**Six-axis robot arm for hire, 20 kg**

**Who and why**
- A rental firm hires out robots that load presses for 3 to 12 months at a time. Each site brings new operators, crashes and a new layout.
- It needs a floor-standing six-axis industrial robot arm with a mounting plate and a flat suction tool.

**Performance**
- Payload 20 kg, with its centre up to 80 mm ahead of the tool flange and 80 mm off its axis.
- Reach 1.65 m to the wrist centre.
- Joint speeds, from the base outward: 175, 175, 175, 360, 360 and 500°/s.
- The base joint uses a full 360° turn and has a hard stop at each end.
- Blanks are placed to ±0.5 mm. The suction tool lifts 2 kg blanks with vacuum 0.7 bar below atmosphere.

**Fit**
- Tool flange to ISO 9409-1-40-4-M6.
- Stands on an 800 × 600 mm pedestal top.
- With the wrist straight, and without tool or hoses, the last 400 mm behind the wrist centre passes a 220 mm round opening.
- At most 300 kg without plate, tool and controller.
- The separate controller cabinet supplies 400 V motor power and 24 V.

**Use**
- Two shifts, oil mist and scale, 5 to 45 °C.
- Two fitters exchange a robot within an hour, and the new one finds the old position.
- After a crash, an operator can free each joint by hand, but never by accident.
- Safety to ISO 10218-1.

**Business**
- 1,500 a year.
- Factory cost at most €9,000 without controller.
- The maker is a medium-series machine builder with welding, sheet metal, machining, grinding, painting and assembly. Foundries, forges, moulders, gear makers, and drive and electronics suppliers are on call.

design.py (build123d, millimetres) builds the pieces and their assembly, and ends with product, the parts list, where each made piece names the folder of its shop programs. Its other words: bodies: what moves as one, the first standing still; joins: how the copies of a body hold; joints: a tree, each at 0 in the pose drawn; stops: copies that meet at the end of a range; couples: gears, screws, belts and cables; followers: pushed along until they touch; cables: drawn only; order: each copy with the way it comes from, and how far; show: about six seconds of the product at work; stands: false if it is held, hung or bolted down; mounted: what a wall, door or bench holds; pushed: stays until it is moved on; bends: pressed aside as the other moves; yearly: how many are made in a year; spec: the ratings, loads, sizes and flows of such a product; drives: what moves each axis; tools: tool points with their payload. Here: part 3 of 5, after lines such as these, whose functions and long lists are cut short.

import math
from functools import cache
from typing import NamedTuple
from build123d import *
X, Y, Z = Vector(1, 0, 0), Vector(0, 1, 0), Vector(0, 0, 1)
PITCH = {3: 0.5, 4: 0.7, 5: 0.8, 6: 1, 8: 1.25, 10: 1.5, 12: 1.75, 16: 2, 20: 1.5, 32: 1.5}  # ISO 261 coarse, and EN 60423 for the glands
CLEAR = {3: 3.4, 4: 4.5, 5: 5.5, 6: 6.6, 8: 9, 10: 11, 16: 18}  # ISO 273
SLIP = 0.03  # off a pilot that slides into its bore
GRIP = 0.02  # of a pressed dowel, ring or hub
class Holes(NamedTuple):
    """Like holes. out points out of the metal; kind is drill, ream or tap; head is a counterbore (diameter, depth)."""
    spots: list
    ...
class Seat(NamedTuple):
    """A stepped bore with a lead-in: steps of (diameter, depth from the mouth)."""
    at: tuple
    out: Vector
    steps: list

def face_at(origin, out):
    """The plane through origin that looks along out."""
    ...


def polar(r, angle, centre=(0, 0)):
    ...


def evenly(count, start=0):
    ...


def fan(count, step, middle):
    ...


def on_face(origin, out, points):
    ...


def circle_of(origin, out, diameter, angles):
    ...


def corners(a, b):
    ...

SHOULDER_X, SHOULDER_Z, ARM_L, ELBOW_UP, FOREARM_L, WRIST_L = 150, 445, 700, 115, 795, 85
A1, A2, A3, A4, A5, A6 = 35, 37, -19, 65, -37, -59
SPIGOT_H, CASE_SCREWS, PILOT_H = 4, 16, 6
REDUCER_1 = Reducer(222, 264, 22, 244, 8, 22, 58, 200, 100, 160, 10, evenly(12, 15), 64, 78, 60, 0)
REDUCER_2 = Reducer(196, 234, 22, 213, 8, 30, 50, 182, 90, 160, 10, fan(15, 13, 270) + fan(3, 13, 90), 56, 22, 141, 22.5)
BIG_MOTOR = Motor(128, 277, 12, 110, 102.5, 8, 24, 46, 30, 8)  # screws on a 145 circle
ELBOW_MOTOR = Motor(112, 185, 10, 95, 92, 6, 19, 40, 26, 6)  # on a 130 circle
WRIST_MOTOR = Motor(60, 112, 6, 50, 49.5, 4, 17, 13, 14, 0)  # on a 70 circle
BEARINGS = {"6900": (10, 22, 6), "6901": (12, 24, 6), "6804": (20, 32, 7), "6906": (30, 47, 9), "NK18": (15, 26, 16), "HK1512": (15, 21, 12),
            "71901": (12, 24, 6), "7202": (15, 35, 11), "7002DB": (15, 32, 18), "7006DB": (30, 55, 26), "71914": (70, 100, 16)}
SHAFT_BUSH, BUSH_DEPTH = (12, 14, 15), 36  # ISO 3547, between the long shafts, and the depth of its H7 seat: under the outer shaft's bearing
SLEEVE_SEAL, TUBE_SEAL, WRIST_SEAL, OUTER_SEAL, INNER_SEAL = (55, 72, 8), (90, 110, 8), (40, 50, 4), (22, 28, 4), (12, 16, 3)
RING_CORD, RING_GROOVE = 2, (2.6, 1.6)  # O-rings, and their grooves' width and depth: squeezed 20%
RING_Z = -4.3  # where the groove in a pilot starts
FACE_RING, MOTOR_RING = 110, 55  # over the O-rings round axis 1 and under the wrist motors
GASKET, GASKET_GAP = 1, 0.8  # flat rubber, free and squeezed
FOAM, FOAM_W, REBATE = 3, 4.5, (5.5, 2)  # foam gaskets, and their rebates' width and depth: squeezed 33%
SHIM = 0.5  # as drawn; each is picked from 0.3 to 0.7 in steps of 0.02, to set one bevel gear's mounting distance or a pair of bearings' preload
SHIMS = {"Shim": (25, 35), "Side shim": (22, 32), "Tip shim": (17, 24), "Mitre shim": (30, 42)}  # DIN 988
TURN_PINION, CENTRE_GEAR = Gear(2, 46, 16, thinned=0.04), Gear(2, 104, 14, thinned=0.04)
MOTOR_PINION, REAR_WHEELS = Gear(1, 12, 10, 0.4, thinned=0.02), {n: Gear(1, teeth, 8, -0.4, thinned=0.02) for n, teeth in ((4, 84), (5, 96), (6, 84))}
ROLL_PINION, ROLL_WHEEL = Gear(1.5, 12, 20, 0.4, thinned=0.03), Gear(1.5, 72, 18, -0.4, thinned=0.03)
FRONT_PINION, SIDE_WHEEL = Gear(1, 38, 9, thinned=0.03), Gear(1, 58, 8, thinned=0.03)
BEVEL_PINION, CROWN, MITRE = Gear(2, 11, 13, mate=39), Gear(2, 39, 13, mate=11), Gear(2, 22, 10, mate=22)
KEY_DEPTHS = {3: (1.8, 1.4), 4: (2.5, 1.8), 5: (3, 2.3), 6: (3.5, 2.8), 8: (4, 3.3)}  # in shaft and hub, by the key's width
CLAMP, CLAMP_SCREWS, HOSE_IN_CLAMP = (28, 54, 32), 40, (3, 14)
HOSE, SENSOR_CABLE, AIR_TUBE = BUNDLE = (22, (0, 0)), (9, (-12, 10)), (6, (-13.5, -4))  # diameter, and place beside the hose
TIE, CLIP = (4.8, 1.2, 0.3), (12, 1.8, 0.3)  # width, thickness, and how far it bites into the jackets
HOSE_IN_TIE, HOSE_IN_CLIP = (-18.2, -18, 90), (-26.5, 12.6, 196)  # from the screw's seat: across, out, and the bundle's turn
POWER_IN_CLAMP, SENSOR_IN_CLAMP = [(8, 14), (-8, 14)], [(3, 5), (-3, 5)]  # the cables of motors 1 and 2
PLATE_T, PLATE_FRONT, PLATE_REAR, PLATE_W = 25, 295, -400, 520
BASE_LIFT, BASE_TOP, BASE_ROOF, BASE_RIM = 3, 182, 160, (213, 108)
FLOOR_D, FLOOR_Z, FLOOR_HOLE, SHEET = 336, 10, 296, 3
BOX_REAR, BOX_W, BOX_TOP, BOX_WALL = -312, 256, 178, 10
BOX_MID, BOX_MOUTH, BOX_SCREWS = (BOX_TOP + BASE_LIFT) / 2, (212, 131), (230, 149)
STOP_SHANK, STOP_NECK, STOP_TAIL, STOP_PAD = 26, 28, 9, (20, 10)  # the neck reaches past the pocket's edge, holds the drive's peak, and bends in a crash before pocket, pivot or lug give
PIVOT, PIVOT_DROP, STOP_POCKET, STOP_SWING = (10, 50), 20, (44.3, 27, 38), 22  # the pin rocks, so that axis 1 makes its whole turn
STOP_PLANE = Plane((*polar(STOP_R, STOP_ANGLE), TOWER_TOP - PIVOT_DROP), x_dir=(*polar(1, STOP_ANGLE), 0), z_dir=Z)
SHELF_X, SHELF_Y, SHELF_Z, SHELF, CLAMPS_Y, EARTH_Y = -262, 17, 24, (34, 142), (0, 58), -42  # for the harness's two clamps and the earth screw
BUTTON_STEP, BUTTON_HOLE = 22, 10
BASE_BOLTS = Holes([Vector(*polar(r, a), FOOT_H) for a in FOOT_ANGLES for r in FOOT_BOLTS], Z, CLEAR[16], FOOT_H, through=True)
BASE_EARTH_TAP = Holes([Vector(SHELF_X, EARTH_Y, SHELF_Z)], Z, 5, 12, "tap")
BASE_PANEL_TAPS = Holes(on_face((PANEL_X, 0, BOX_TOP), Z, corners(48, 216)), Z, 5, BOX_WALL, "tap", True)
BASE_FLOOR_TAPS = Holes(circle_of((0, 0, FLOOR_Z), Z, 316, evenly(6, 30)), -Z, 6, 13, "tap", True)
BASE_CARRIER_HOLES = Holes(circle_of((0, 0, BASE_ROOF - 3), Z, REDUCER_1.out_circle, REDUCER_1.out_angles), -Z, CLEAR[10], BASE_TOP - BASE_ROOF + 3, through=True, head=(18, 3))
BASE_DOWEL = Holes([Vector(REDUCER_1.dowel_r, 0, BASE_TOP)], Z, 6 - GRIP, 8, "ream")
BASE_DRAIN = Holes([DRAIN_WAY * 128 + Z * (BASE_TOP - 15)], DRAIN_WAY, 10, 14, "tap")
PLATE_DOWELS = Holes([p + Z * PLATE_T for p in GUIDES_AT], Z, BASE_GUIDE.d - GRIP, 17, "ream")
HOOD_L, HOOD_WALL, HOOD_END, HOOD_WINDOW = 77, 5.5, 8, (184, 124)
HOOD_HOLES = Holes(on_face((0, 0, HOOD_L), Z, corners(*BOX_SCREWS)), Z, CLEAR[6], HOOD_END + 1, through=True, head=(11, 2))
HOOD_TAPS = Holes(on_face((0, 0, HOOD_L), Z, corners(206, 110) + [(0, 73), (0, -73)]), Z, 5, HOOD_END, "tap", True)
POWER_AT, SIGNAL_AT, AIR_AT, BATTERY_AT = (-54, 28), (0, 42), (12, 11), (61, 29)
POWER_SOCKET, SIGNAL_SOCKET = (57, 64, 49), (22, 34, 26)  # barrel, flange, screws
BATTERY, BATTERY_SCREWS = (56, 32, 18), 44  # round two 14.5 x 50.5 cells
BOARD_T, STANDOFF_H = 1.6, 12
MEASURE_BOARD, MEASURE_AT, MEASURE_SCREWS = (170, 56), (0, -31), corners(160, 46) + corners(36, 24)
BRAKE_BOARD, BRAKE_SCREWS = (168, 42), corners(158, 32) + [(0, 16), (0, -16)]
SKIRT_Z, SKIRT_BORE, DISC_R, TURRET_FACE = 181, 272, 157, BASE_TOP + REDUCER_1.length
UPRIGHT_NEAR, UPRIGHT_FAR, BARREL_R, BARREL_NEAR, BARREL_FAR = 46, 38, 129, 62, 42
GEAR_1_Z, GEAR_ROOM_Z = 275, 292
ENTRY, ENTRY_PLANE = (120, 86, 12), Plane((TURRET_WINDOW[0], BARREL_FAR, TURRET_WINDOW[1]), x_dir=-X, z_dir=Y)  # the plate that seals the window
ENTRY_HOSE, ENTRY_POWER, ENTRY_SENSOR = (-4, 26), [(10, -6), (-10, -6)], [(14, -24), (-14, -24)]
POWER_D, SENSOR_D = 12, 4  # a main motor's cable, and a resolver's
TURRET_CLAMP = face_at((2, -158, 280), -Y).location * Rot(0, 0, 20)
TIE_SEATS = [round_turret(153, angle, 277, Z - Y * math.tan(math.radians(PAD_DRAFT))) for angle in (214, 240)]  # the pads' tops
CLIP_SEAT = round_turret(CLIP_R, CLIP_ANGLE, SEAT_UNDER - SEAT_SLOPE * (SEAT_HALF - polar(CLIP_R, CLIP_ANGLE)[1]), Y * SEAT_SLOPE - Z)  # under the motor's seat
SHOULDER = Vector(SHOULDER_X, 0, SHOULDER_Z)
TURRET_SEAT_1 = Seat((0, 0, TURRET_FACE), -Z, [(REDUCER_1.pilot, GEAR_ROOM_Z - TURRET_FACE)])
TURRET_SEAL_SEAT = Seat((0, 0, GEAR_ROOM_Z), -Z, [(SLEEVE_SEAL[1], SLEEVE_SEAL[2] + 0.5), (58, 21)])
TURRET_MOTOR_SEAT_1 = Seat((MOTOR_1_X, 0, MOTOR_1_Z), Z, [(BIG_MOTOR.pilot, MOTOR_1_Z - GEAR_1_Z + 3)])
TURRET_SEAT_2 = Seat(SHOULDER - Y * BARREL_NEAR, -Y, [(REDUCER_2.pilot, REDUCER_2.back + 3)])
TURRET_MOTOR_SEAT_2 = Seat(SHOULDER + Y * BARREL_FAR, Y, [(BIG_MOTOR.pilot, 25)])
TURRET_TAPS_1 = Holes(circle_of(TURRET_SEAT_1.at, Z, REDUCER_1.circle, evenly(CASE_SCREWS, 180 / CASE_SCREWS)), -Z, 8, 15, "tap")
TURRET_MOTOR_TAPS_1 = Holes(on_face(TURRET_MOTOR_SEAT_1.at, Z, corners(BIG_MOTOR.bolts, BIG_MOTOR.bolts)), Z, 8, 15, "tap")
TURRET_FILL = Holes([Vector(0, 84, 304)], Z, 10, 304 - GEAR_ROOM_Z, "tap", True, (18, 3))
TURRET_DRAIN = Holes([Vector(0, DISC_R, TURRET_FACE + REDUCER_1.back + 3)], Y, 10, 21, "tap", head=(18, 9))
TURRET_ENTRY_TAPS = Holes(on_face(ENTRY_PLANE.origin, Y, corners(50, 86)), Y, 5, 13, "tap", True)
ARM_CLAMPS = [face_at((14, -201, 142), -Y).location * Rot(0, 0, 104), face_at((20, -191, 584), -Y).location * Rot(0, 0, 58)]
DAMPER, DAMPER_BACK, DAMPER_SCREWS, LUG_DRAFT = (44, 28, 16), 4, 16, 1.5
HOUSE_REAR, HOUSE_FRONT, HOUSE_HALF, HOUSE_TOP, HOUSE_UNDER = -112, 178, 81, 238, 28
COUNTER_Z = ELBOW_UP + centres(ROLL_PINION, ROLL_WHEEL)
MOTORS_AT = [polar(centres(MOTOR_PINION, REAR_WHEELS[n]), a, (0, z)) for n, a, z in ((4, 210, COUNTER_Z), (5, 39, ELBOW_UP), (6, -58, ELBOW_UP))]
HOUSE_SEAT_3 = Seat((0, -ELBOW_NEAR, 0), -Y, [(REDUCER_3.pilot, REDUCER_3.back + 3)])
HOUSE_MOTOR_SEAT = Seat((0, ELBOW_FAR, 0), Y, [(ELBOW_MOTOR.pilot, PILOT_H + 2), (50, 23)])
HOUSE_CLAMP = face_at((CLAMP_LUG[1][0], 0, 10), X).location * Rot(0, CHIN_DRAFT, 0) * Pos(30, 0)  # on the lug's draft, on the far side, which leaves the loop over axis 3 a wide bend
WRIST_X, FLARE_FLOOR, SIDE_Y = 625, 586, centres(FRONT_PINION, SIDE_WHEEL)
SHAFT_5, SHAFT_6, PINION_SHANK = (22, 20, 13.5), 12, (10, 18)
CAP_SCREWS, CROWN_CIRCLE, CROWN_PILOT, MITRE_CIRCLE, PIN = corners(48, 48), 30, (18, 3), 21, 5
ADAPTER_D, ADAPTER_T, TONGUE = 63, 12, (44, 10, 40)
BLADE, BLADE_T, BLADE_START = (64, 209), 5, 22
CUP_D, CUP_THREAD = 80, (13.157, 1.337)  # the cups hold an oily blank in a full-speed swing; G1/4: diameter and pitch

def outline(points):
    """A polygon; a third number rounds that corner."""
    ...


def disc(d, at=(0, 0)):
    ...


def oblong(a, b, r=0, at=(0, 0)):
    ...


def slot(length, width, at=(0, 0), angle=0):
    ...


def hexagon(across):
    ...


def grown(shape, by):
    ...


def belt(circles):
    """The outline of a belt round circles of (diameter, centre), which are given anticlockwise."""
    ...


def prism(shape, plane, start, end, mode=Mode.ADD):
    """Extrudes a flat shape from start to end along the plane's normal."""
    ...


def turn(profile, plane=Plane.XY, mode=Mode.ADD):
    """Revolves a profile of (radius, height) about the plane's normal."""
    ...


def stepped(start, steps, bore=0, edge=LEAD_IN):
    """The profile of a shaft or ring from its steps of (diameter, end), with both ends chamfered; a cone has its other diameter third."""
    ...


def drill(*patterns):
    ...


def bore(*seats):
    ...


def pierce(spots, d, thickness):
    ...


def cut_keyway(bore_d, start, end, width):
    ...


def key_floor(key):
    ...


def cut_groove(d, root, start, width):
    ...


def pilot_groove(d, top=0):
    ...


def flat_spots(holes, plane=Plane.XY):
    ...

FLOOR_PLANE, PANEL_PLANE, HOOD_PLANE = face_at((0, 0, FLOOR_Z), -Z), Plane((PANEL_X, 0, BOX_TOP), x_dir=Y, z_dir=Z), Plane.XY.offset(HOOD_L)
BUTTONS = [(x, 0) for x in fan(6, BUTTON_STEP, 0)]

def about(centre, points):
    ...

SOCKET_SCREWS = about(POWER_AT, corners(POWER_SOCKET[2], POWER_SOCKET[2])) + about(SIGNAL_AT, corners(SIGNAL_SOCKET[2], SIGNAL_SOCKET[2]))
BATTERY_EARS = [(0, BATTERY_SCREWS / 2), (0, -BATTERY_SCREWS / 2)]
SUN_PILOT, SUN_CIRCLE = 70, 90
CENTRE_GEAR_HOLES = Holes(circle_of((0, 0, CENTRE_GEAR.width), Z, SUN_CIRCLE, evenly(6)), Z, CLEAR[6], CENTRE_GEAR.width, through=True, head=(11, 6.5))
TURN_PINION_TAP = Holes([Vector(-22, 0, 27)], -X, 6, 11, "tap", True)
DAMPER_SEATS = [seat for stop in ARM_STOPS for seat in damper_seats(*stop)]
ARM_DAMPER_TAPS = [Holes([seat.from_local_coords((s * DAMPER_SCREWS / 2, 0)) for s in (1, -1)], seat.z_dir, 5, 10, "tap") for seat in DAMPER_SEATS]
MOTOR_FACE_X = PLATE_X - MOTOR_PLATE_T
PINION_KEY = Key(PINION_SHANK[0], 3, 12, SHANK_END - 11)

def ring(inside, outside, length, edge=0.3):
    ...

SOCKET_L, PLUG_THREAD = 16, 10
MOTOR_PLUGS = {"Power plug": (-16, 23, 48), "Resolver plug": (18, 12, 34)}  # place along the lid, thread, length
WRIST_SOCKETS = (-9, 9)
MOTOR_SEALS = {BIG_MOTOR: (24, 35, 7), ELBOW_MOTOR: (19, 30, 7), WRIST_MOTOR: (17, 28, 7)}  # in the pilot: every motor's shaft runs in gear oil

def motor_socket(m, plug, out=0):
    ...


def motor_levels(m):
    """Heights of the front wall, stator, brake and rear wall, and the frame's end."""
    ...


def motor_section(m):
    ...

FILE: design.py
def make_motor_frame(m):
    front, _, _, _, rear, end = motor_levels(m)
    with BuildPart() as frame:
        prism(motor_section(m), Plane.XY, m.flange_t, end)
        prism(oblong(m.side, m.side, m.screw), Plane.XY, 0, m.flange_t)
        if m is BIG_MOTOR:  # cooling ribs, and notches to pry the flange off its seat
            grooves = [Rot(0, 0, a) * oblong(5, 3, at=(m.side / 2, s * y)) for a in evenly(4) for s in (1, -1) for y in fan(4, 6, 29)]
            prism(Sketch(grooves), Plane.XY, m.flange_t + 8, 0.84 * end, Mode.SUBTRACT)
            prism(Sketch([oblong(18, 12, 2, p) for p in corners(66, m.side)]), Plane.XY, 0, 5, Mode.SUBTRACT)
        turn(stepped(-PILOT_H, [(m.pilot - SLIP, 1)]))
        if m is not WRIST_MOTOR:
            cut_groove(*pilot_groove(m.pilot))
        prism(disc(0.82 * m.side), Plane.XY, front, rear, Mode.SUBTRACT)
        prism(disc(2 * m.shaft + 2), Plane.XY, 2, end - 2, Mode.SUBTRACT)
        prism(disc(m.shaft + 0.4), Plane.XY, -PILOT_H, end, Mode.SUBTRACT)
        bore(Seat((0, 0, -PILOT_H), -Z, [MOTOR_SEALS[m][1:]]))
        pierce(corners(m.bolts, m.bolts), CLEAR[m.screw], m.flange_t)
    return frame.part


def make_motor_lid(m):
    base, top = m.length - m.lid, m.length - 2
    with BuildPart() as lid:
        prism(motor_section(m), Plane.XY, base, top)
        chamfer(lid.faces().sort_by(Axis.Z)[0].edges(), 0.8)
        turn([(0.44 * m.side, top), (0.7 * m.side, top - 0.6 * m.lid), (0.7 * m.side, top)], mode=Mode.SUBTRACT)
        prism(disc(0.82 * m.side), Plane.XY, base, top - 3, Mode.SUBTRACT)
        for angle in evenly(4, 45):  # screw heads
            prism(disc(m.screw, polar(0.4 * m.side, angle)), Plane.XY, top, m.length)
        if m.key:  # a blank cover with its two screws, and opposite it the keyed sockets
            blank = face_at((0, -m.side / 2, (base + top) / 2), -Y)
            prism(oblong(0.62 * m.side, m.lid - 4, 2), blank, -8, 3)
            prism(Sketch([(Pos(s * 0.22 * m.side, 0) * (disc(10) - hexagon(5))).face() for s in (1, -1)]), blank, 3, 7)
            for plug, (_, d, _) in MOTOR_PLUGS.items():
                prism(disc(d), motor_socket(m, plug), -SOCKET_L - 8, 0)
                prism(disc(d - 4) - oblong(2, 3, at=(0, d / 2 - 2)), motor_socket(m, plug), -PLUG_THREAD, 0, Mode.SUBTRACT)
        else:  # sockets for power and resolver with their plugs, as plain blocks on the end
            prism(Sketch([oblong(14, 10, 2, (x, 0)) for x in WRIST_SOCKETS]), Plane.XY, top, m.length + 9)
    return lid.part


def make_motor_plug(name):
    _, d, length = MOTOR_PLUGS[name]
    with BuildPart() as plug:
        turn(stepped(-PLUG_THREAD, [(d + 4, 6), (d + 1, length - 10), (d - 3, length)]))
        prism(disc(d), Plane.XY, -PLUG_THREAD, 0, Mode.SUBTRACT)
    return plug.part


def make_motor_stator(m):
    _, start, end, *_ = motor_levels(m)
    r, gap, head = 0.41 * m.side, 0.23 * m.side, 0.1 * m.side
    with BuildPart() as stator:
        turn([(gap + 1, start, 2), (r - 2, start, 2), (r - 2, start + head), (r, start + head), (r, end - head), (r - 2, end - head), (r - 2, end, 2), (gap + 1, end, 2), (gap + 1, end - head), (gap, end - head), (gap, start + head), (gap + 1, start + head)])
    return stator.part


def make_motor_rotor(m):
    _, start, end, brake, _, back = motor_levels(m)
    head = 0.1 * m.side
    with BuildPart() as rotor:
        turn(stepped(-m.shaft_l, [(m.shaft, start + head), (0.46 * m.side - 1, end - head), (m.shaft, brake + 4.2), (0.6 * m.side, brake + 7.8), (m.shaft, back + 0.5 * m.lid)]))
        if m.key:
            prism(slot(m.shaft_l - 14, m.key, (0, -m.shaft_l / 2 - 4), 90), Plane.YZ, 0, m.shaft / 2 + KEY_DEPTHS[m.key][1] - 0.3)
        else:
            prism(disc(PINION_SHANK[0]), Plane.XY, -m.shaft_l, PINION_SHANK[1] - m.shaft_l, Mode.SUBTRACT)
            cut_keyway(PINION_KEY.d, -m.shaft_l, PINION_SHANK[1] - m.shaft_l, PINION_KEY.width)
    return rotor.part


def make_motor_brake(m):
    *_, start, end, _ = motor_levels(m)
    with BuildPart() as brake:
        turn(stepped(start, [(0.76 * m.side, end)], m.shaft + 6))
        prism(disc(0.6 * m.side + 2), Plane.XY, start + 4, start + 8, Mode.SUBTRACT)
    return brake.part


def make_motor_resolver(m):
    with BuildPart() as resolver:
        turn(stepped(m.length - m.lid, [(2.2 * m.shaft, m.length - m.lid / 2)], m.shaft + 1))
    return resolver.part


def make_motor_bearing(m):
    return ring(m.shaft, 2 * m.shaft + 2, m.flange_t + 1)


# ---- Bought cycloidal reducers, without their teeth and seals

CARRIER_TAP, MAIN_BEARING = 17, (12, 9)


def reducer_levels(r):
    """Where the carrier's waist starts, the discs' room starts and ends, and the waist ends."""
    low, high = 4 - r.back, r.length - CARRIER_TAP - 2
    return low, low + MAIN_BEARING[1], high - MAIN_BEARING[1], high


def carrier_taps(r):
    return Holes(circle_of((0, 0, r.length), Z, r.out_circle, r.out_angles), Z, r.out_screw, CARRIER_TAP, "tap", True)


def carrier_posts(r):
    return [polar((r.carrier + r.bore) / 4 - 5, a) for a in evenly(6)]


def make_reducer_case(r):
    with BuildPart() as case:
        turn(stepped(-r.back, [(r.pilot - SLIP, 0), (r.flange, r.flange_t), (r.pilot, r.length - 3)], r.carrier + 1, 1))
        cut_groove(*pilot_groove(r.pilot))
        pierce([polar(r.circle / 2, a) for a in evenly(CASE_SCREWS, 180 / CASE_SCREWS)], CLEAR[r.screw], r.flange_t)
        pierce([polar(r.circle / 2, a) for a in evenly(2, r.jack)], r.screw, r.flange_t)  # for jacking screws
    return case.part


def make_reducer_carrier(r):
    low, start, end, high = reducer_levels(r)
    with BuildPart() as carrier:
        turn(stepped(-r.back, [(r.carrier, low), (r.carrier - 2 * MAIN_BEARING[0], high), (r.carrier, r.length), (r.spigot - SLIP, r.length + SPIGOT_H)]))
        prism(disc(r.carrier), Plane.XY, start, end, Mode.SUBTRACT)
        prism(Sketch([disc(r.carrier / 8, at) for at in carrier_posts(r)]), Plane.XY, start, end)
        prism(disc(r.bore), Plane.XY, -r.back, r.length + SPIGOT_H if r is REDUCER_1 else high, Mode.SUBTRACT)
        drill(carrier_taps(r), Holes([Vector(r.dowel_r, 0, r.length)], Z, 6, 8))
    return carrier.part


def make_reducer_disc(r):
    _, start, end, _ = reducer_levels(r)
    with BuildPart() as plate:
        turn(stepped(0, [(r.carrier - 2, (end - start) / 2 - 0.6)], r.bore + 10))
        pierce(carrier_posts(r), r.carrier / 8, end - start)
    return plate.part


def make_reducer_bearing(r):
    return ring(r.carrier - 2 * MAIN_BEARING[0] + 0.06, r.carrier + 1, MAIN_BEARING[1] - 0.1)


SUN_FACE = TURRET_FACE - GEAR_1_Z
SUN_TAPS = Holes(circle_of((0, 0, SUN_FACE), Z, SUN_CIRCLE, evenly(6)), -Z, 6, 11, "tap", True)


def input_steps(r):
    _, start, end, high = reducer_levels(r)
    return [(r.bore - 0.1, start + 0.05), (r.bore + 8, end - 0.05), (r.bore - 0.1, high - 1)]


def make_hollow_input():
    with BuildPart() as sun:
        turn(stepped(SUN_FACE - 8, [(SUN_PILOT - SLIP, SUN_FACE), (104, SUN_FACE + SUN_TAPS.depth), *input_steps(REDUCER_1)], 60))
        drill(SUN_TAPS)
    return sun.part


def make_input_shaft(r, m, span):
    """Keyed to the motor whose face lies span behind the reducer's."""
    with BuildPart() as sun:
        turn(stepped(8 - span, [(m.shaft + 14, m.shaft_l + 8 - span), *input_steps(r)]))
        prism(disc(m.shaft), Plane.XY, -span, m.shaft_l - span, Mode.SUBTRACT)
        cut_keyway(m.shaft, -span, m.shaft_l - span, m.key)
    return sun.part


# ---- Standard parts

def make_screw(standard):
    kind, size = standard.split(" M")
    d, length = map(int, size.split("x"))
    head = {3: 5.5, 4: 7, 5: 8.5, 6: 10, 8: 13, 10: 16, 16: 24}[d] / 2
    top, key = {"ISO4762": ([(head, 0), (head, 0.9 * d), (head - 0.1 * d, d), (0, d)], 0.8 * d), "ISO7380": ([(0.95 * d, 0), (0.95 * d, 0.1 * d), (0.5 * d, 0.55 * d), (0, 0.55 * d)], 0.62 * d), "ISO4026": ([(0, 0)], 0.5 * d)}[kind]
    with BuildPart() as screw:
        turn([(0, -length), (0.44 * d, -length), (d / 2, 0.06 * d - length), (d / 2, 0), *top])
        prism(hexagon(key), Plane.XY, top[-1][1] - 0.6 * key, top[-1][1], Mode.SUBTRACT)
    return screw.part


def ball_track(name, play=0, mode=Mode.ADD):
    d, outside, width = BEARINGS[name]
    if name[0].isdigit():  # needles run on plain rings; DB is a preloaded pair, back to back, drawn as one
        rows = (0.25, 0.75) if name.endswith("DB") else (0.5,)
        add([Pos(0, 0, share * width) * Solid.make_torus((d + outside) / 4, 0.145 * (outside - d) + play) for share in rows], mode=mode)


def make_inner_ring(name):
    d, outside, width = BEARINGS[name]
    with BuildPart() as part:
        add(ring(d, d + 0.32 * (outside - d), width))
        ball_track(name, 0.03, Mode.SUBTRACT)
    return part.part


def make_outer_ring(name, with_balls=True):
    d, outside, width = BEARINGS[name]
    with BuildPart() as part:
        add(ring(d + 0.68 * (outside - d), outside, width))
        if with_balls:
            add(make_ball_set(name))
        else:
            ball_track(name, 0.03, Mode.SUBTRACT)
    return part.part


def make_ball_set(name):
    """Balls or needles, cage and seals as one ring"""
    d, outside, width = BEARINGS[name]
    with BuildPart() as balls:
        turn(stepped(0.5, [(d + 0.68 * (outside - d), width - 0.5)], d + 0.32 * (outside - d) + 0.06, 0.3))
        ball_track(name)
    return balls.part


def make_shaft_seal(d, outside, width):
    r, h = d / 2, (outside - d) / 2
    section = [(0.93, 0), (1, 0.1), (1, 1), (0.75, 1), (0.75, 0.3), (0.4, 0.3), (0.4, 0.95), (0.25, 0.95), (0, 0.72), (0.2, 0.3), (0.2, 0)]
    with BuildPart() as seal:
        turn([(r + a * h, b * width) for a, b in section])
    return seal.part

def make_o_ring(pilot):
    with BuildPart() as part:
        Torus((pilot - RING_GROOVE[1]) / 2, RING_CORD / 2)
    return part.part


def make_laid_ring(line):
    """An O-ring as it lies in a groove that is not round."""
    path = line.outer_wire()
    with BuildPart() as part:
        sweep(Plane(path @ 0, x_dir=Z, z_dir=path % 0).location * disc(RING_CORD), path)
    return part.part


def make_key(size):
    with BuildPart() as key:
        prism(slot(size.length, size.width), Plane.XY, 0, size.width)
    return key.part


def make_needle_cup():
    d, outside, width = BEARINGS["HK1512"]
    return ring(d + SLIP, outside, width)


def make_shaft_bush():  # oversize, as it is sold; without its butt joint
    d, outside, width = SHAFT_BUSH
    return ring(d, outside + 2 * GRIP, width)


DOWEL_L, END_WASHER, HUB_WASHER = 14, (6.4, 18, 1.6), (6.4, 22, 4)


def make_dowel(d=6, length=DOWEL_L):
    with BuildPart() as pin:
        turn(stepped(0, [(d, length)], edge=d / 10))
    return pin.part


DIAMOND_HEAD, DIAMOND_LAND = 7.5, 1 / 6  # the relieved head's length, and its lands as a share of the diameter


def make_diamond_pin(d=6, length=DOWEL_L):
    """Its head bears along y only."""
    r, land, neck = (d - SLIP) / 2, d * DIAMOND_LAND / 2, length - DIAMOND_HEAD
    relief = outline([(land, r), (0.8 * r, 0), (land, -r), (d, -r), (d, r)])
    with BuildPart() as pin:
        turn(stepped(0, [(d, neck), (2 * r, length)], edge=d / 10))
        for angle in evenly(2):
            prism(Rot(0, 0, angle) * relief, Plane.XY, neck, length, Mode.SUBTRACT)
    return pin.part


SPRING_PIN_L, SPRING_PIN_WALL, SPRING_PIN_SLOT, SPRING_PIN_LEAD = 12, 1, 0.6, 0.4  # ISO 8752, as fitted


def make_spring_pin():
    with BuildPart() as pin:
        turn(stepped(0, [(PIN, SPRING_PIN_L)], edge=SPRING_PIN_LEAD))
        pierce([(0, 0)], PIN - 2 * SPRING_PIN_WALL, SPRING_PIN_L)
        prism(oblong(SPRING_PIN_SLOT, PIN, at=(0, PIN / 2)), Plane.XY, 0, SPRING_PIN_L, Mode.SUBTRACT)
    return pin.part


def make_pivot_pin():
    d, length = PIVOT
    with BuildPart() as pin:
        turn(stepped(-length / 2, [(d, length / 2)]))
        drill(Holes([Z * (length / 2)], Z, 6, 16))
    return pin.part


def make_stop_pad():
    with BuildPart() as pad:
        prism(disc(STOP_PAD[0]), Plane.XY, 0, STOP_PAD[1])
    return pad.part


DAMPER_HOLES = Holes([Vector(s * DAMPER_SCREWS / 2, 0, DAMPER[2]) for s in (1, -1)], Z, CLEAR[5], DAMPER[2], through=True, head=(9.5, DAMPER[2] - DAMPER_BACK))


def make_damper():
    with BuildPart() as damper:
        prism(oblong(*DAMPER[:2], 3), Plane.XY, 0, DAMPER[2])
        fillet(damper.faces().sort_by(Axis.Z)[-1].edges(), 2)
        drill(DAMPER_HOLES)
    return damper.part


def make_button_boot():
    """Flat-headed: it reaches its switch only when a fingertip presses it below the panel's face, so that no foot or tool lifts a brake."""
    neck = BUTTON_HOLE / 2 + 0.15
    with BuildPart() as boot:
        turn([(4, -1), (5.5, -1), (6, 0), (neck, 0), (neck, SHEET), (6.5, SHEET), (6.5, SHEET + 1), (0, SHEET + 1), (0, SHEET - 0.5), (2, SHEET - 0.5), (2, SHEET + 0.4), (4, SHEET + 0.4)])
    return boot.part


TAG_T, TAG_L = 1, 18


def make_earth_tag():
    with BuildPart() as tag:
        prism(disc(10), Plane.XY, 0, TAG_T)
        prism(oblong(TAG_L, 4, at=(-TAG_L / 2, 0)), Plane.XY, 0, TAG_T)
        prism(disc(5, (0, 3)), Plane.YZ, -TAG_L, -TAG_L / 2)
        pierce([(0, 0)], 5.3, TAG_T)
    return tag.part


def make_oil_plug():
    with BuildPart() as plug:
        turn(stepped(-8, [(10, 0), (14, 3)]))
        prism(hexagon(5), Plane.XY, -2, 3, Mode.SUBTRACT)
    return plug.part


def make_standoff():
    with BuildPart() as standoff:
        prism(hexagon(5.5), Plane.XY, 0, STANDOFF_H)
        pierce([(0, 0)], 3, STANDOFF_H)
    return standoff.part


def clamp_round(*ways):  # its two halves as one
    plan, seam = oblong(*CLAMP[:2], 5), HOSE_IN_CLAMP[1]
    with BuildPart() as clamp:
        prism(plan, Plane.XY, 0, CLAMP[2])
        fillet(clamp.faces().sort_by(Axis.Z)[-1].edges(), 2)
        prism(plan - grown(plan, -1.5), Plane.XY, seam - 0.5, seam + 0.5, Mode.SUBTRACT)
        for opening in ways:
            prism(opening, Plane.YZ, -CLAMP[0], CLAMP[0], Mode.SUBTRACT)
        drill(Holes([Vector(0, s * CLAMP_SCREWS / 2, CLAMP[2]) for s in (1, -1)], Z, CLEAR[6], CLAMP[2], through=True, head=(11, 6)))
    return clamp.part


def make_hose_clamp():
    return clamp_round(Pos(*HOSE_IN_CLAMP) * belt(BUNDLE))


def make_cable_clamp():
    return clamp_round(*[disc(d, p) for d, spots in ((POWER_D, POWER_IN_CLAMP), (SENSOR_D, SENSOR_IN_CLAMP)) for p in spots])


def band(held, width, thickness, bite):
    """A strap drawn tight round an outline that runs along x."""
    prism(grown(held, thickness - bite), Plane.YZ, -width / 2, width / 2)
    prism(grown(held, -bite), Plane.YZ, -width, width, Mode.SUBTRACT)


def make_cable_tie():
    width, thickness, _ = TIE
    with BuildPart() as tie:
        prism(oblong(5, 6, 1, (AIR_TUBE[1][0] - 5.5, 3)), Plane.YZ, -width / 2 - thickness, width / 2 + thickness)
        band(belt(BUNDLE), *TIE)
    return tie.part


def make_mounting_tie():
    (width, thickness, bite), (y, z, angle) = TIE, HOSE_IN_TIE
    edge = y + HOSE[0] / 2 - bite
    with BuildPart() as tie:
        prism(disc(10), Plane.XY, 0, thickness)
        prism(outline([(0, 0), (0, thickness), (edge, thickness, thickness), (edge, z), (edge + thickness, z), (edge + thickness, 0)]), Plane.YZ, -width / 2, width / 2)
        prism(oblong(5, 6, 1, (edge - 2, -3)), Plane.YZ, -width / 2 - thickness, width / 2 + thickness)
        band(Pos(y, z) * Rot(0, 0, angle) * belt(BUNDLE), *TIE)
        pierce([(0, 0)], CLEAR[5], thickness)
    return tie.part


def make_hose_clip():  # its band and lining as one
    (width, thickness, _), (y, z, angle) = CLIP, HOSE_IN_CLIP
    with BuildPart() as clip:
        prism(oblong(width, width / 2 - y, 3, (0, (width / 2 + y) / 2)), Plane.XY, 0, thickness)
        band(Pos(y, z) * Rot(0, 0, angle) * belt(BUNDLE), *CLIP)
        pierce([(0, 0)], CLEAR[5], thickness)
    return clip.part


def make_entry_plate():  # its two halves, gasket and grommets as one
    with BuildPart() as plate:
        prism(slot(*ENTRY[:2], angle=90), Plane.XY, 0, ENTRY[2])
        fillet(plate.faces().sort_by(Axis.Z)[-1].edges(), 2)
        prism(Pos(*ENTRY_HOSE) * Rot(0, 0, 180) * belt(BUNDLE), Plane.XY, 0, ENTRY[2], Mode.SUBTRACT)
        for spots, d in ((ENTRY_POWER, POWER_D), (ENTRY_SENSOR, SENSOR_D), (flat_spots(TURRET_ENTRY_TAPS, ENTRY_PLANE), CLEAR[5])):
            pierce(spots, d, ENTRY[2])
    return plate.part


def make_socket(barrel, flange, screws):
    """A keyed round socket that is mounted from behind a panel on z = 0."""
    with BuildPart() as socket:
        prism(oblong(flange, flange, 4), Plane.XY, -4, 0)
        turn(stepped(-16, [(barrel, 20)]))
        prism(disc(barrel - 5), Plane.XY, 6, 20, Mode.SUBTRACT)
        prism(oblong(3, 3, at=(0, barrel / 2 - 3)), Plane.XY, 6, 19)
        prism(Sketch([disc(1.5, polar(barrel / 5, a)) for a in evenly(8)]), Plane.XY, 6, 15)
        drill(socket_taps(screws))
    return socket.part


def socket_taps(screws):
    return Holes(on_face((0, 0, 0), Z, corners(screws, screws)), Z, 3, 4, "tap", True)


BATTERY_TAPS = Holes(on_face((0, 0, 0), Z, BATTERY_EARS), Z, 3, 4, "tap", True)


def make_battery():
    with BuildPart() as pack:
        prism(oblong(*BATTERY[:2], 4), Plane.XY, -BATTERY[2], 0)
        prism(oblong(10, BATTERY_SCREWS + 9, 3), Plane.XY, -4, 0)
        drill(BATTERY_TAPS)
    return pack.part


def make_air_coupling():
    with BuildPart() as coupling:
        prism(hexagon(17), Plane.XY, 0, 5)
        turn(stepped(-18, [(12, 14)]))
        prism(disc(6), Plane.XY, -18, 14, Mode.SUBTRACT)
    return coupling.part


def make_coupling_nut():
    with BuildPart() as nut:
        prism(hexagon(17), Plane.XY, 0, 4)
        pierce([(0, 0)], 12, 4)
    return nut.part


def make_gland(d, cable):
    with BuildPart() as gland:
        prism(hexagon(d + 4), Plane.XY, 0, 7)
        turn(stepped(-12, [(d, 22)]))
        prism(disc(cable + 0.5), Plane.XY, -12, 22, Mode.SUBTRACT)
    return gland.part


def make_suction_cup():
    r, stem = CUP_D / 2, CUP_THREAD[0] / 2
    with BuildPart() as cup:
        turn([(3, BLADE_T + 6), (stem, BLADE_T + 6), (stem, 0), (11, 0), (11, -8), (r, -16), (r - 0.5, -17), (3, -11)])
    return cup.part


def cup_fitting(outlet):
    with BuildPart() as fitting:
        prism(hexagon(17), Plane.XY, 0, 15)
        prism(disc(9, (0, 9.5)), Plane.XZ, -outlet, 12)
        prism(disc(6, (0, 9.5)), Plane.XZ, -outlet, 12, Mode.SUBTRACT)
        pierce([(0, 0)], CUP_THREAD[0], 9)
    return fitting.part


def make_cup_tee():
    return cup_fitting(12)


def make_cup_elbow():
    return cup_fitting(3)


# ---- Where the links and shafts stand

def way(place, local=Z):
    return (place * Pos(local)).position - place.position


def along_x(frame, x=0, y=0, z=0):
    return frame * face_at((x, y, z), X).location


def at(frame, seat):
    return frame * face_at(seat.at, seat.out).location


def up(z):
    return Pos(0, 0, z)


def facing(a, b):
    """The angle, about the gear at a, at which it meets the gear at b."""
    p = (a.inverse() * b * up(50)).position
    return math.degrees(math.atan2(p.Y, p.X))


def ratio(a, gear_a, b, gear_b):
    """How far the gear at b turns for one degree of the gear at a, each about its own z."""
    tangents = [way(p * Rot(0, 0, facing(p, q)), Y) for p, q in ((a, b), (b, a))]
    return math.copysign(gear_a.teeth / gear_b.teeth, tangents[0].dot(tangents[1]))


def meshed(a, gear_a, b, gear_b, skip=0):
    """The place b, turned so that its gear's teeth stand in the gaps of the gear at a."""
    return b * Rot(0, 0, facing(b, a) - ratio(a, gear_a, b, gear_b) * facing(a, b) + (skip + 0.5) * 360 / gear_b.teeth)


FLIP = Rot(180, 0, 0)
BASE = up(PLATE_T)
TURRET = BASE * Rot(0, 0, A1)
ARM = TURRET * Pos(SHOULDER) * Rot(0, A2, 0)
HOUSE = ARM * up(ARM_L) * Rot(0, A3, 0)
FOREARM = HOUSE * up(ELBOW_UP) * Rot(A4, 0, 0)
WRIST = FOREARM * Pos(FOREARM_L, 0, 0)
TILT = WRIST * Rot(0, A5, 0)
HOOD = BASE * Plane((BOX_REAR - GASKET_GAP, 0, BOX_MID), x_dir=-Y, z_dir=-X).location
BACK, PANEL_AT, STOP = HOOD * up(HOOD_L), BASE * PANEL_PLANE.location, BASE * STOP_PLANE.location
COVER = HOUSE * Plane((HOUSE_REAR - GASKET_GAP, 0, 0), x_dir=-Y, z_dir=-X).location
GEARBOX = {1: at(TURRET, TURRET_SEAT_1), 2: at(TURRET, TURRET_SEAT_2), 3: at(HOUSE, HOUSE_SEAT_3)}
OUTPUT = {1: at(BASE, TURRET_SEAT_1), 2: ARM * face_at((0, -BARREL_NEAR, 0), -Y).location, 3: at(ARM * up(ARM_L), HOUSE_SEAT_3)}
MOTOR = {1: at(TURRET, TURRET_MOTOR_SEAT_1), 2: at(TURRET, TURRET_MOTOR_SEAT_2) * Rot(0, 0, 90), 3: at(HOUSE, HOUSE_MOTOR_SEAT) * Rot(0, 0, -90)}
MOTOR |= {n: along_x(HOUSE, MOTOR_FACE_X, *p) * FLIP for n, p in zip((4, 5, 6), MOTORS_AT)}
SUN = TURRET * up(GEAR_1_Z)
PINION_1 = meshed(SUN, CENTRE_GEAR, MOTOR[1], TURN_PINION)
TUBE_AXIS, ROLL = along_x(HOUSE, z=ELBOW_UP), along_x(FOREARM)
COUNTER = meshed(ROLL, ROLL_WHEEL, along_x(HOUSE, z=COUNTER_Z), ROLL_PINION)
CROWN_5 = TILT * face_at((0, -SIDE_Y, 0), -Y).location
SIDE_5 = meshed(CROWN_5, CROWN, WRIST * face_at((0, -SIDE_Y, 0), -X).location, BEVEL_PINION)
OUTER = INNER = meshed(SIDE_5, SIDE_WHEEL, ROLL, FRONT_PINION)  # timed alike, so that a gear slides in past its neighbour
SIDE_6 = meshed(INNER, FRONT_PINION, WRIST * face_at((0, SIDE_Y, 0), -X).location, SIDE_WHEEL)
CROSS = meshed(SIDE_6, BEVEL_PINION, TILT * face_at((0, SIDE_Y, 0), Y).location, CROWN, 36)
FLANGE = meshed(CROSS * up(-SIDE_Y), MITRE, along_x(TILT), MITRE, 9)
TOOL = FLANGE * up(WRIST_L)
BLADE_AT = TOOL * Plane((0, TONGUE[1] / 2, 0), x_dir=-X, z_dir=Y).location
PINION = {n: meshed(wheel, REAR_WHEELS[n], along_x(HOUSE, 0, *p), MOTOR_PINION) for n, wheel, p in zip((4, 5, 6), (COUNTER, OUTER, INNER), MOTORS_AT)}
ENTRY_AT = TURRET * ENTRY_PLANE.location
HOSE_CLAMP, CABLE_CLAMP = [BASE * Pos(SHELF_X, y, SHELF_Z) for y in CLAMPS_Y]
HOLDERS = [("base", HOSE_CLAMP), ("turret", TURRET * TURRET_CLAMP), *[("lower arm", ARM * c) for c in ARM_CLAMPS], ("elbow", HOUSE * HOUSE_CLAMP)]


def laid(runs):
    """The body, place and heading at each point of runs of (body, frame, points ...); a cable heads along the arc from the point before to the next."""
    points = [(body, (frame * Pos(*p)).position) for body, frame, *spots in runs for p in spots]
    steps = [(b - a) / (b - a).length ** 2 for (_, a), (_, b) in zip(points, points[1:])]
    return [[body, p, (a + b).normalized()] for (body, p), a, b in zip(points, steps[:1] + steps, steps + steps[-1:])]


def stations(*runs):
    """A body and a frame, with x along the harness, at each point of runs of (the frame's y, body, frame, points ...)."""
    sides = [way(frame, side) for side, _, frame, *spots in runs for _ in spots]
    return [(body, Plane(p, ahead, ahead.cross(side)).location) for (body, p, ahead), side in zip(laid([run[1:] for run in runs]), sides)]


def through_clamp(spot):
    return [(x, *spot) for x in fan(3, CLAMP[0] / 2 + 2, 0)]


def clamped(n):
    return Y, *HOLDERS[n], *through_clamp(HOSE_IN_CLAMP)


def strapped(seat, y, z, angle):
    return Y, "turret", TURRET * seat.location * Pos(0, y, z) * Rot(angle, 0, 0), (0, 0, 0)


HARNESS = stations(
    clamped(0), (Y, "base", BASE, (-170, 2, 40), (-56, -2, 58)), (X + Y, "base", TURRET, (5, -10, 120)), (X, "base", TURRET, (5, -10, 165)),
    (X, "turret", TURRET, (5, -10, 270), (5, -10, 330), (-2, 4, 388)), (-X, "turret", ENTRY_AT, *[(*ENTRY_HOSE, z) for z in (0, 6, 12)]),
    (X, "turret", TURRET, (-30, 122, 394), (-66, 166, 334), (-118, 138, 268)), (X + Z / 4, "turret", TURRET, (-154, 74, 254)), strapped(CLIP_SEAT, *HOSE_IN_CLIP),
    (X + Z * 0.7, "turret", TURRET, (-169, 0, 252.5)), (X + Y / 3 + Z * 4, "turret", TURRET, (-162, -49, 254)), *[strapped(seat, *HOSE_IN_TIE) for seat in TIE_SEATS],
    (Z, "turret", TURRET, (-50, -166, 264)), clamped(1), (Z, "turret", TURRET, (76, -184, 312)), (Z - X, "turret", TURRET, (134, -205, 345)),
    (-X, "lower arm", ARM, (50, -214, -44), (40, -215, 40)), clamped(2),
    (-X, "lower arm", ARM, (-2, -215, 198), (-7, -192, 254), (-7, -183, 296), (5, -203, 338), (19, -215, 382), (8, -215, 432), (-4, -212, 484), (-3, -207, 540)), clamped(3),
    (Z - X, "lower arm", ARM, (64, -224, 652), (122, -268, 728)), (Z - X / 2, "lower arm", ARM, (184, -250, 808), (218, -144, 830), (206, -82, 810)), clamped(4),  # a loop with slack for the whole of axis 3
    (Z, "elbow", HOUSE, (184, 124, 42), (170, 200, 112), (110, 262, 166), (16, 262, 192), (-36, 196, 196)))
TIED, TIED_BLACK, AIR_LEAVES, MOTOR_3_LEAVES = (26, 28, 33, 38, 45), 39, 45, 53  # stations


# ---- Bill of materials: each piece, and the body and place of each copy

PIECES, PLACES, BODIES, JOINS = {}, {}, {"base": []}, []
WHITE, IRON, CAST_ALLOY, GEAR_STEEL, SHAFT_STEEL, ALLOY = "#e4e3de paint", "ductile iron", "aluminium A356", "case-hardening steel 16MnCr5", "alloy steel 42CrMo4", "aluminium 6061-T6"


def place(name, body, *places):
    names = []
    for where in places:
        names.append(f"{name}-{sum(n.rpartition('-')[0] == name for n in PLACES) + 1}")
        PLACES[names[-1]] = where
    BODIES.setdefault(body, []).extend(names)
    return names


def made(name, material, finish, body, *places):
    PIECES[name] = {"folder": name.lower().replace(" ", "_"), "material": material, "finish": finish}
    return place(name, body, *places)


def bought(name, what, body, *places, **words):
    PIECES[name] = {"bought": what, **words}
    return place(name, body, *places)


def join(how, others, copies):
    JOINS.extend([copy, others[0], how] for copy in copies)
    return copies


def tapped(holes):
    return [{"male": False, "d": holes.d, "pitch": PITCH[holes.d], "from": p, "to": p - holes.out * holes.depth} for p in holes.spots]


def thread(male, d, start, end, pitch=None):
    return [{"male": male, "d": d, "pitch": pitch or PITCH[d], "from": [0, 0, start], "to": [0, 0, end]}]


def over(frame, holes, height=0):
    return [frame * face_at(p, holes.out).location * up(height) for p in holes.spots]


def screws(standard, body, places, finish="zinc steel"):
    """Cap screws are of class 12.9, button screws 10.9; all go in with locking compound, which also seals the open threads."""
    kind, size = standard.split()
    return bought({"ISO4762": "Cap screw ", "ISO7380": "Button screw ", "ISO4026": "Set screw "}[kind] + size, standard, body, *places, finish=finish)


def dowels(body, frame, holes, into, length=DOWEL_L, deep=None):
    size = f"{round(holes.d)}x{length}"
    return join("press", into, bought("Dowel" if length == DOWEL_L else f"Dowel {size}", f"ISO2338 {size}", body, *over(frame, holes, -deep if deep else 0.5 - holes.depth)))


def diamond_pins(body, frame, holes, into, across=X, length=DOWEL_L):
    """Beside a spigot or a round dowel they only clock the piece: their heads are relieved along across, the way to it."""
    d = round(holes.d)
    spots = [frame * Plane(p, x_dir=across, z_dir=holes.out).location * up(DIAMOND_HEAD - length) for p in holes.spots]
    return join("press", into, bought(f"Diamond pin {d}", f"hardened dowel pin {d} m6 x {length} with diamond head, ground", body, *spots, material="steel", finish="ground steel"))


def dowel_pair(body, frame, holes, into, length=DOWEL_L):
    first, second = holes.spots
    return dowels(body, frame, holes._replace(spots=[first]), into, length) + diamond_pins(body, frame, holes._replace(spots=[second]), into, first - second, length)


def spring_pins(body, frame, holes, into):
    """Each has its slot along the pins' circle, in the line of the load."""
    spots = [frame * Plane(p, x_dir=(p.X, p.Y, 0), z_dir=holes.out).location * up(0.5 - holes.depth) for p in holes.spots]
    return join("press", into, bought("Spring pin", f"slotted spring pin ISO 8752 {PIN} x {SPRING_PIN_L}, heavy duty, 17.54 kN", body, *spots, material="spring steel", finish="blackened steel"))


def plugs(body, frame, holes):
    return bought("Oil plug", "screw plug M10 with sealing ring", body, *over(frame, holes, -holes.head[1] if holes.head else 0), material="steel", finish="zinc steel", threads=thread(True, 10, 0, -8))


def dampers():
    seats = [ARM * seat.location for seat in DAMPER_SEATS]
    pads = bought("Damper", "polyurethane buffer pad {} x {} x {}, 92 Shore A, on a steel back".format(*DAMPER), "lower arm", *seats, material="rubber", finish="black rubber", grams=50)
    return [put([pad], 30) for pad in pads] + [put(screws("ISO4762 M5x12", "lower arm", over(ARM, taps, DAMPER_BACK)), 40) for taps in ARM_DAMPER_TAPS]


def o_ring(pilot, body, where):
    return bought(f"O ring {pilot}", f"ORING {pilot - 4}x{RING_CORD}", body, where * up(RING_Z + RING_GROOVE[0] / 2))


def face_ring(size, body, face):
    return bought(f"O ring {size}", f"ORING {size - 4}x{RING_CORD}", body, face * up(-RING_GROOVE[1] / 2))


def laid_ring(name, bore, body, face):
    return bought(name, f"O-ring {bore} x {RING_CORD}, nbr, laid in an oval groove", body, face * up(-RING_GROOVE[1] / 2), material="rubber", finish="black rubber")


def foam(name, face):
    return made(name, "foam", "black rubber", "base", face * up(-(REBATE[1] + FOAM) / 2))


def gasket(name, finish, body, cover):
    return made(name, "rubber NBR", finish, body, cover * up(-(GASKET + GASKET_GAP) / 2))


def seal(size, body, where, into):
    return join("press", into, bought(f"Shaft seal {size[0]}", "rotary shaft seal {} x {} x {}, type A, nbr".format(*size), body, where, material="rubber", finish="black rubber"))


def key(body, shaft, size):
    what = f"parallel key DIN 6885 A {size.width} x {size.width} x {size.length}"
    return bought(f"Key {size.width}x{size.length}", what, body, shaft * key_floor(size).location, material="steel", finish="bright steel")


def shim(name, body, where):
    return bought(name, "shim ring {} x {} x {}, steel, DIN 988".format(*SHIMS[name], SHIM), body, where, material="steel", finish="bright steel")


def end_screw(body, face):
    """The steps that clamp a gear, and the bearings behind it, on the end of its shaft."""
    return [put(bought("End washer", "large washer ISO 7093 M6", body, face, material="steel", finish="zinc steel")), put(screws("ISO7380 M6x12", body, [face * up(END_WASHER[2])]))]


def hub_screw(body, face):
    """The same on a side shaft, where the washer bridges a wider bore and carries the bevel pinion's thrust."""
    washer = bought("Hub washer", "hardened shaft end washer {} x {} x {}".format(*HUB_WASHER), body, face, material="steel", finish="blackened steel")
    return [put(washer), put(screws("ISO7380 M6x16", body, [face * up(HUB_WASHER[2])]))]


def body_of(copies):
    return next(body for body, names in BODIES.items() if copies[0] in names)


BEARING_KINDS = {
    "6906": "deep groove ball bearing 6906-2RS, {}, with a contact seal on each side", "NK18": "needle roller bearing NK18/16 with inner ring, {}", "71901": "angular contact ball bearing 71901, {}", "7202": "angular contact ball bearing 7202 B, {}",
    "7002DB": "matched pair of angular contact ball bearings 7002 AC, back to back, preloaded, {}", "7006DB": "matched pair of angular contact ball bearings 7006 AC, back to back, preloaded, {}",
    "71914": "angular contact ball bearing 71914 AC, {}, 32 kN",
}


def bearing(size, where, housing, shaft, balls=None):
    """A bearing, pressed on its shaft by its inner ring. balls names a body of its own for the ball set."""
    what = BEARING_KINDS.get(size, "deep groove ball bearing {}" if balls else f"BEARING {size}").format("{} x {} x {}".format(*BEARINGS[size]))
    steel, kind = {"material": "bearing steel", "finish": "ground steel"}, "race" if balls else "ring"
    outer = bought(f"Bearing {size} outer {kind}", what, body_of(housing), where, **steel)
    inner = join("press", shaft, bought(f"Bearing {size} inner {kind}", what, body_of(shaft), where, **steel))
    return outer + inner + (bought(f"Bearing {size} balls", what, balls, where, **steel) if balls else [])


MOTOR_DATA = {  # name, rating, grams in all
    BIG_MOTOR: ("Main motor", "2.8 kW, 11 N m, 28 N m peak, 4500 rpm", 14000),
    ELBOW_MOTOR: ("Elbow motor", "1.3 kW, 4.5 N m, 13 N m peak, 4500 rpm", 6500),
    WRIST_MOTOR: ("Wrist motor", "0.4 kW, 1.3 N m, 3.9 N m peak, 6000 rpm", 1400),
}


def motor(n, m, body, rotor_at, carried=()):
    """Motor n; carried names the bodies of bearings that turn by themselves."""
    name, rating, grams = MOTOR_DATA[m]
    what = f"AC servo motor 400 V {rating}, with 24 V brake, resolver and FKM shaft seal"
    part = lambda piece, share, material, finish, on, *places, **words: bought(f"{name} {piece}", what, on, *places, material=material, finish=finish, grams=round(share * grams), **words)
    shell = WHITE if m.key else "black paint"
    sockets = [{"male": True, "d": d, "pitch": 1, "from": motor_socket(m, plug).origin, "to": motor_socket(m, plug, -PLUG_THREAD - 2).origin} for plug, (_, d, _) in MOTOR_PLUGS.items() if m.key]
    seats = [MOTOR[n] * up(2), MOTOR[n] * up(m.length - m.lid - 2) * FLIP]
    return (part("frame", 0.17, "aluminium", shell, body, MOTOR[n]) + part("rotor", 0.22, "steel", "bright steel", f"rotor {n}", rotor_at) + part("lid", 0.03, "aluminium", shell, body, MOTOR[n], threads=sockets)
            + part("stator", 0.41, "copper", "copper", body, MOTOR[n]) + part("brake", 0.13, "steel", "blackened steel", body, MOTOR[n]) + part("resolver", 0.02, "steel", "brass", body, MOTOR[n])
            + [part("bearing", 0.01, "steel", "ground steel", on, seat)[0] for on, seat in zip((*carried, body, body), seats)]
            + bought(f"{name} seal", what, body, MOTOR[n] * up(MOTOR_SEALS[m][2] - PILOT_H) * FLIP, material="rubber", finish="black rubber"))


def motor_plugs(n, m, body):
    kinds = {"Power plug": "keyed circular plug M23, 6 poles, 630 V 28 A", "Resolver plug": "keyed circular plug M12, screened, 8 poles, 30 V 2 A"}
    return [put(bought(name, kinds[name], body, MOTOR[n] * motor_socket(m, name).location, material="aluminium", finish="nickel", threads=thread(False, d, -PLUG_THREAD, 0, 1)), 30) for name, (_, d, _) in MOTOR_PLUGS.items()]


def reducer(n, r, rating, grams, housing, link, driver):
    """A sealed unit."""
    weights = dict(zip(("case", "carrier", "input", "disc", "bearing"), grams))
    part = lambda piece, finish, on, *places, **words: bought(f"Reducer {n} {piece}", f"cycloidal reducer, {r.ratio} to 1, {rating} N m", on, *places, material="steel", finish=finish, grams=weights[piece], **words)
    low, start, end, _ = reducer_levels(r)
    return (part("case", WHITE, housing, GEARBOX[n]) + part("carrier", "grey steel", link, OUTPUT[n], threads=tapped(carrier_taps(r)))
            + part("input", "bright steel", driver, GEARBOX[n], threads=tapped(SUN_TAPS) if n == 1 else [])
            + part("disc", "bright steel", link, OUTPUT[n] * up(start), OUTPUT[n] * up(end) * FLIP) + part("bearing", "ground steel", housing, GEARBOX[n] * up(low + 0.05), GEARBOX[n] * up(end + 0.05)))


def put(copies, travel=60, sign=1, towards=None):
    """A step of assembly: the copies come in along their own z, or from the side named."""
    return {"put": copies, "from": towards or way(PLACES[copies[0]]) * sign, "travel": travel}


GROUPS = []


def group(name, first, *steps):
    GROUPS.append({"group": name, "steps": [{"put": first}, *steps]})
    return ["@" + name]


def hose_clamp(body, where, travel=60, name="Hose clamp"):
    return [put(bought(name, "two-part harness clamp with a soft insert", body, where, material="plastic", finish="white plastic"), travel),
            put(screws("ISO4762 M6x35", body, [where * Pos(0, s * CLAMP_SCREWS / 2, CLAMP[2] - 6) for s in (1, -1)]), travel)]


def board_on(sheet, name, centre, holes):
    """The steps that hang a board on standoffs behind a sheet."""
    spots = [sheet * Pos(*p) for p in about(centre, holes)]
    posts = bought("Standoff", "hexagon standoff M3 x 12", "base", *[p * FLIP for p in spots], material="brass", finish="nickel", threads=thread(False, 3, 0, STANDOFF_H))
    lying = up(-STANDOFF_H) * (FLIP if name == "Measurement board" else up(-BOARD_T))
    return [put(posts), put(screws("ISO7380 M3x6", "base", [p * up(SHEET) for p in spots])),
            put(made(name, "FR4", "green plastic", "base", sheet * Pos(*centre) * lying), towards=-way(sheet)),
            put(screws("ISO7380 M3x6", "base", [p * FLIP * up(STANDOFF_H + BOARD_T) for p in spots]))]


# Axis 1
plate = made("Mounting plate", "mild steel S235", "#eeede8 paint", "base", Location())
base = made("Base", IRON, WHITE, "base", BASE)
turret = made("Turret", IRON, WHITE, "turret", TURRET)
reducer_1 = reducer(1, REDUCER_1, 980, (6700, 8400, 1800, 3000, 500), "turret", "base", "centre gear")
centre_gear = made("Centre gear", GEAR_STEEL, "bright steel", "centre gear", SUN)
gearbox_1 = group("gearbox 1", reducer_1, put(o_ring(REDUCER_1.pilot, "turret", GEARBOX[1]), sign=-1), put(centre_gear), put(screws("ISO4762 M6x16", "centre gear", over(SUN, CENTRE_GEAR_HOLES, -6.5))))
turret_unit = group(
    "turret unit", turret, put(seal(SLEEVE_SEAL, "turret", at(TURRET, TURRET_SEAL_SEAT) * up(-TURRET_SEAL_SEAT.steps[0][1]), turret), 140), put(gearbox_1, 130, towards=-Z),
    put(screws("ISO4762 M8x35", "turret", over(TURRET, TURRET_TAPS_1, REDUCER_1.flange_t), WHITE), 100))

foot_unit = group(
    "foot unit", base, put(join("press", base, made("Cable sleeve", "steel C45", "bright steel", "base", BASE))), put(diamond_pins("base", BASE, BASE_DOWEL, base)),
    put(face_ring(FACE_RING, "base", BASE * up(BASE_TOP)), 140), put(turret_unit, 160, towards=Z),
    put(screws("ISO4762 M10x35", "base", over(BASE, BASE_CARRIER_HOLES, -3)), 220), put(foam("Bottom gasket", BASE * FLOOR_PLANE.location)),
    put(made("Bottom cover", "steel DC01", "zinc steel", "base", BASE * up(FLOOR_Z - SHEET)), sign=-1), put(screws("ISO7380 M6x12", "base", over(BASE, BASE_FLOOR_TAPS, SHEET))))
panel = made("Brake panel", "steel DC01", WHITE, "base", PANEL_AT)
boots = join("snap", panel, bought("Button boot", "silicone push button boot for a 10 mm hole, flat head", "base", *[PANEL_AT * Pos(*p) for p in BUTTONS], material="silicone", finish="white rubber"))
brake_unit = group("brake release unit", panel, put(boots), *board_on(PANEL_AT, "Brake board", (0, 0), BRAKE_SCREWS))
connector_unit = group(
    "connector unit", made("Connector plate", "steel DC01", "zinc steel", "base", BACK),
    put(bought("Power socket", "circular connector, sealed flange socket, size 36, 22 poles of size 12, 500 V 23 A", "base", BACK * Pos(*POWER_AT), material="aluminium", finish="nickel", grams=220, threads=tapped(socket_taps(POWER_SOCKET[2]))), sign=-1),
    put(bought("Signal socket", "circular connector, sealed flange socket, 8 poles, 60 V 5 A", "base", BACK * Pos(*SIGNAL_AT), material="aluminium", finish="nickel", grams=35, threads=tapped(socket_taps(SIGNAL_SOCKET[2]))), sign=-1),
    put(bought("Battery", "lithium battery pack 7.2 V with protection, in a holder", "base", BACK * Pos(*BATTERY_AT), material="plastic", finish="blue plastic", grams=45, threads=tapped(BATTERY_TAPS)), sign=-1),
    put(screws("ISO7380 M3x6", "base", [BACK * Pos(*p, SHEET) for p in SOCKET_SCREWS + about(BATTERY_AT, BATTERY_EARS)])),
    put(bought("Air coupling", "push-in bulkhead coupling 6 mm, M12 x 1", "base", BACK * Pos(*AIR_AT, SHEET), material="brass", finish="nickel", threads=thread(True, 12, 0, -18, 1))),
    put(bought("Coupling nut", "panel nut M12 x 1", "base", BACK * Pos(*AIR_AT) * FLIP, material="brass", finish="nickel", threads=thread(False, 12, 0, 4, 1))),
    *board_on(BACK, "Measurement board", MEASURE_AT, MEASURE_SCREWS))
motor_1 = motor(1, BIG_MOTOR, "turret", PINION_1)
turn_pinion = made("Turn pinion", GEAR_STEEL, "bright steel", "rotor 1", PINION_1 * up(-BIG_MOTOR.shaft_l))
drive_1 = group("drive 1", motor_1, put(o_ring(BIG_MOTOR.pilot, "turret", MOTOR[1]), sign=-1), put(turn_pinion, sign=-1), put(screws("ISO4026 M6x10", "rotor 1", over(PLACES[turn_pinion[0]], TURN_PINION_TAP))))
stop_pin = made("Stop pin", "structural steel S355", "grey steel", "stop pin", STOP)
stop_pad = join("glue", base, bought("Stop pad", "self-adhesive rubber pad 20 x 10", "base", STOP * up(PIVOT_DROP - STOP_POCKET[2]), material="rubber", finish="black rubber"))
pivot = join("press", base, bought("Pivot pin", "hardened dowel pin with pulling thread ISO 8735 10 x 50", "base", along_x(STOP), material="steel", finish="ground steel"))
EARTH = over(BASE, BASE_EARTH_TAP)[0]
ORDER = [
    {"put": plate}, put(dowels("base", Location(), PLATE_DOWELS, plate, 30)), put(foot_unit, towards=Z),
    put(bought("Base washer", "ISO7089 M16", "base", *over(BASE, BASE_BOLTS), finish="blackened steel"), 120), put(screws("ISO4762 M16x65", "base", over(BASE, BASE_BOLTS, 3), "blackened steel"), 140),
    *hose_clamp(*HOLDERS[0], 170), *hose_clamp("base", CABLE_CLAMP, 170, "Cable clamp"),
    put(bought("Earth tag", "crimp ring lug M5, 2.5 mm2", "base", EARTH, material="copper", finish="tin"), 170), put(screws("ISO4762 M5x10", "base", [EARTH * up(TAG_T)]), 170),
    put(foam("Panel gasket", PANEL_AT)), put(brake_unit, towards=Z), put(screws("ISO7380 M5x10", "base", over(BASE, BASE_PANEL_TAPS, SHEET))),
    put(gasket("Box gasket", "black rubber", "base", HOOD)), put(made("Connector box", CAST_ALLOY, "#3a4044 paint", "base", HOOD)), put(screws("ISO4762 M6x90", "base", over(HOOD, HOOD_HOLES, -2)), 110),
    put(foam("Plate gasket", BACK)), put(connector_unit, towards=-X), put(screws("ISO7380 M5x10", "base", over(HOOD, HOOD_TAPS, SHEET))), put(stop_pad, 45), put(stop_pin, 32), put(pivot, 70),
    put(drive_1, 300, towards=Z), put(screws("ISO4762 M8x25", "turret", over(TURRET, TURRET_MOTOR_TAPS_1, BIG_MOTOR.flange_t), WHITE), 300), *motor_plugs(1, BIG_MOTOR, "turret"),
    *[put(plugs("turret", TURRET, holes)) for holes in (TURRET_FILL, TURRET_DRAIN)],
    put(bought("Drain plug", "hexagon socket plug M10 x 10, with sealant", "base", *over(BASE, BASE_DRAIN, -1.5), material="steel", finish="zinc steel", threads=thread(True, 10, 0, -10)), 30),
    put(bought("Cable entry plate", "split cable entry plate with gasket and grommets, IP67", "turret", ENTRY_AT, material="plastic", finish="black plastic")),
    put(screws("ISO4762 M5x25", "turret", over(TURRET, TURRET_ENTRY_TAPS, ENTRY[2]))),
]

# Axis 2
reducer_2 = reducer(2, REDUCER_2, 1225, (4300, 8000, 600, 3000, 450), "turret", "lower arm", "rotor 2")
motor_2 = motor(2, BIG_MOTOR, "turret", at(TURRET, TURRET_MOTOR_SEAT_2))
arm = made("Lower arm", IRON, WHITE, "lower arm", ARM)
NEAR = way(ARM, -Y)
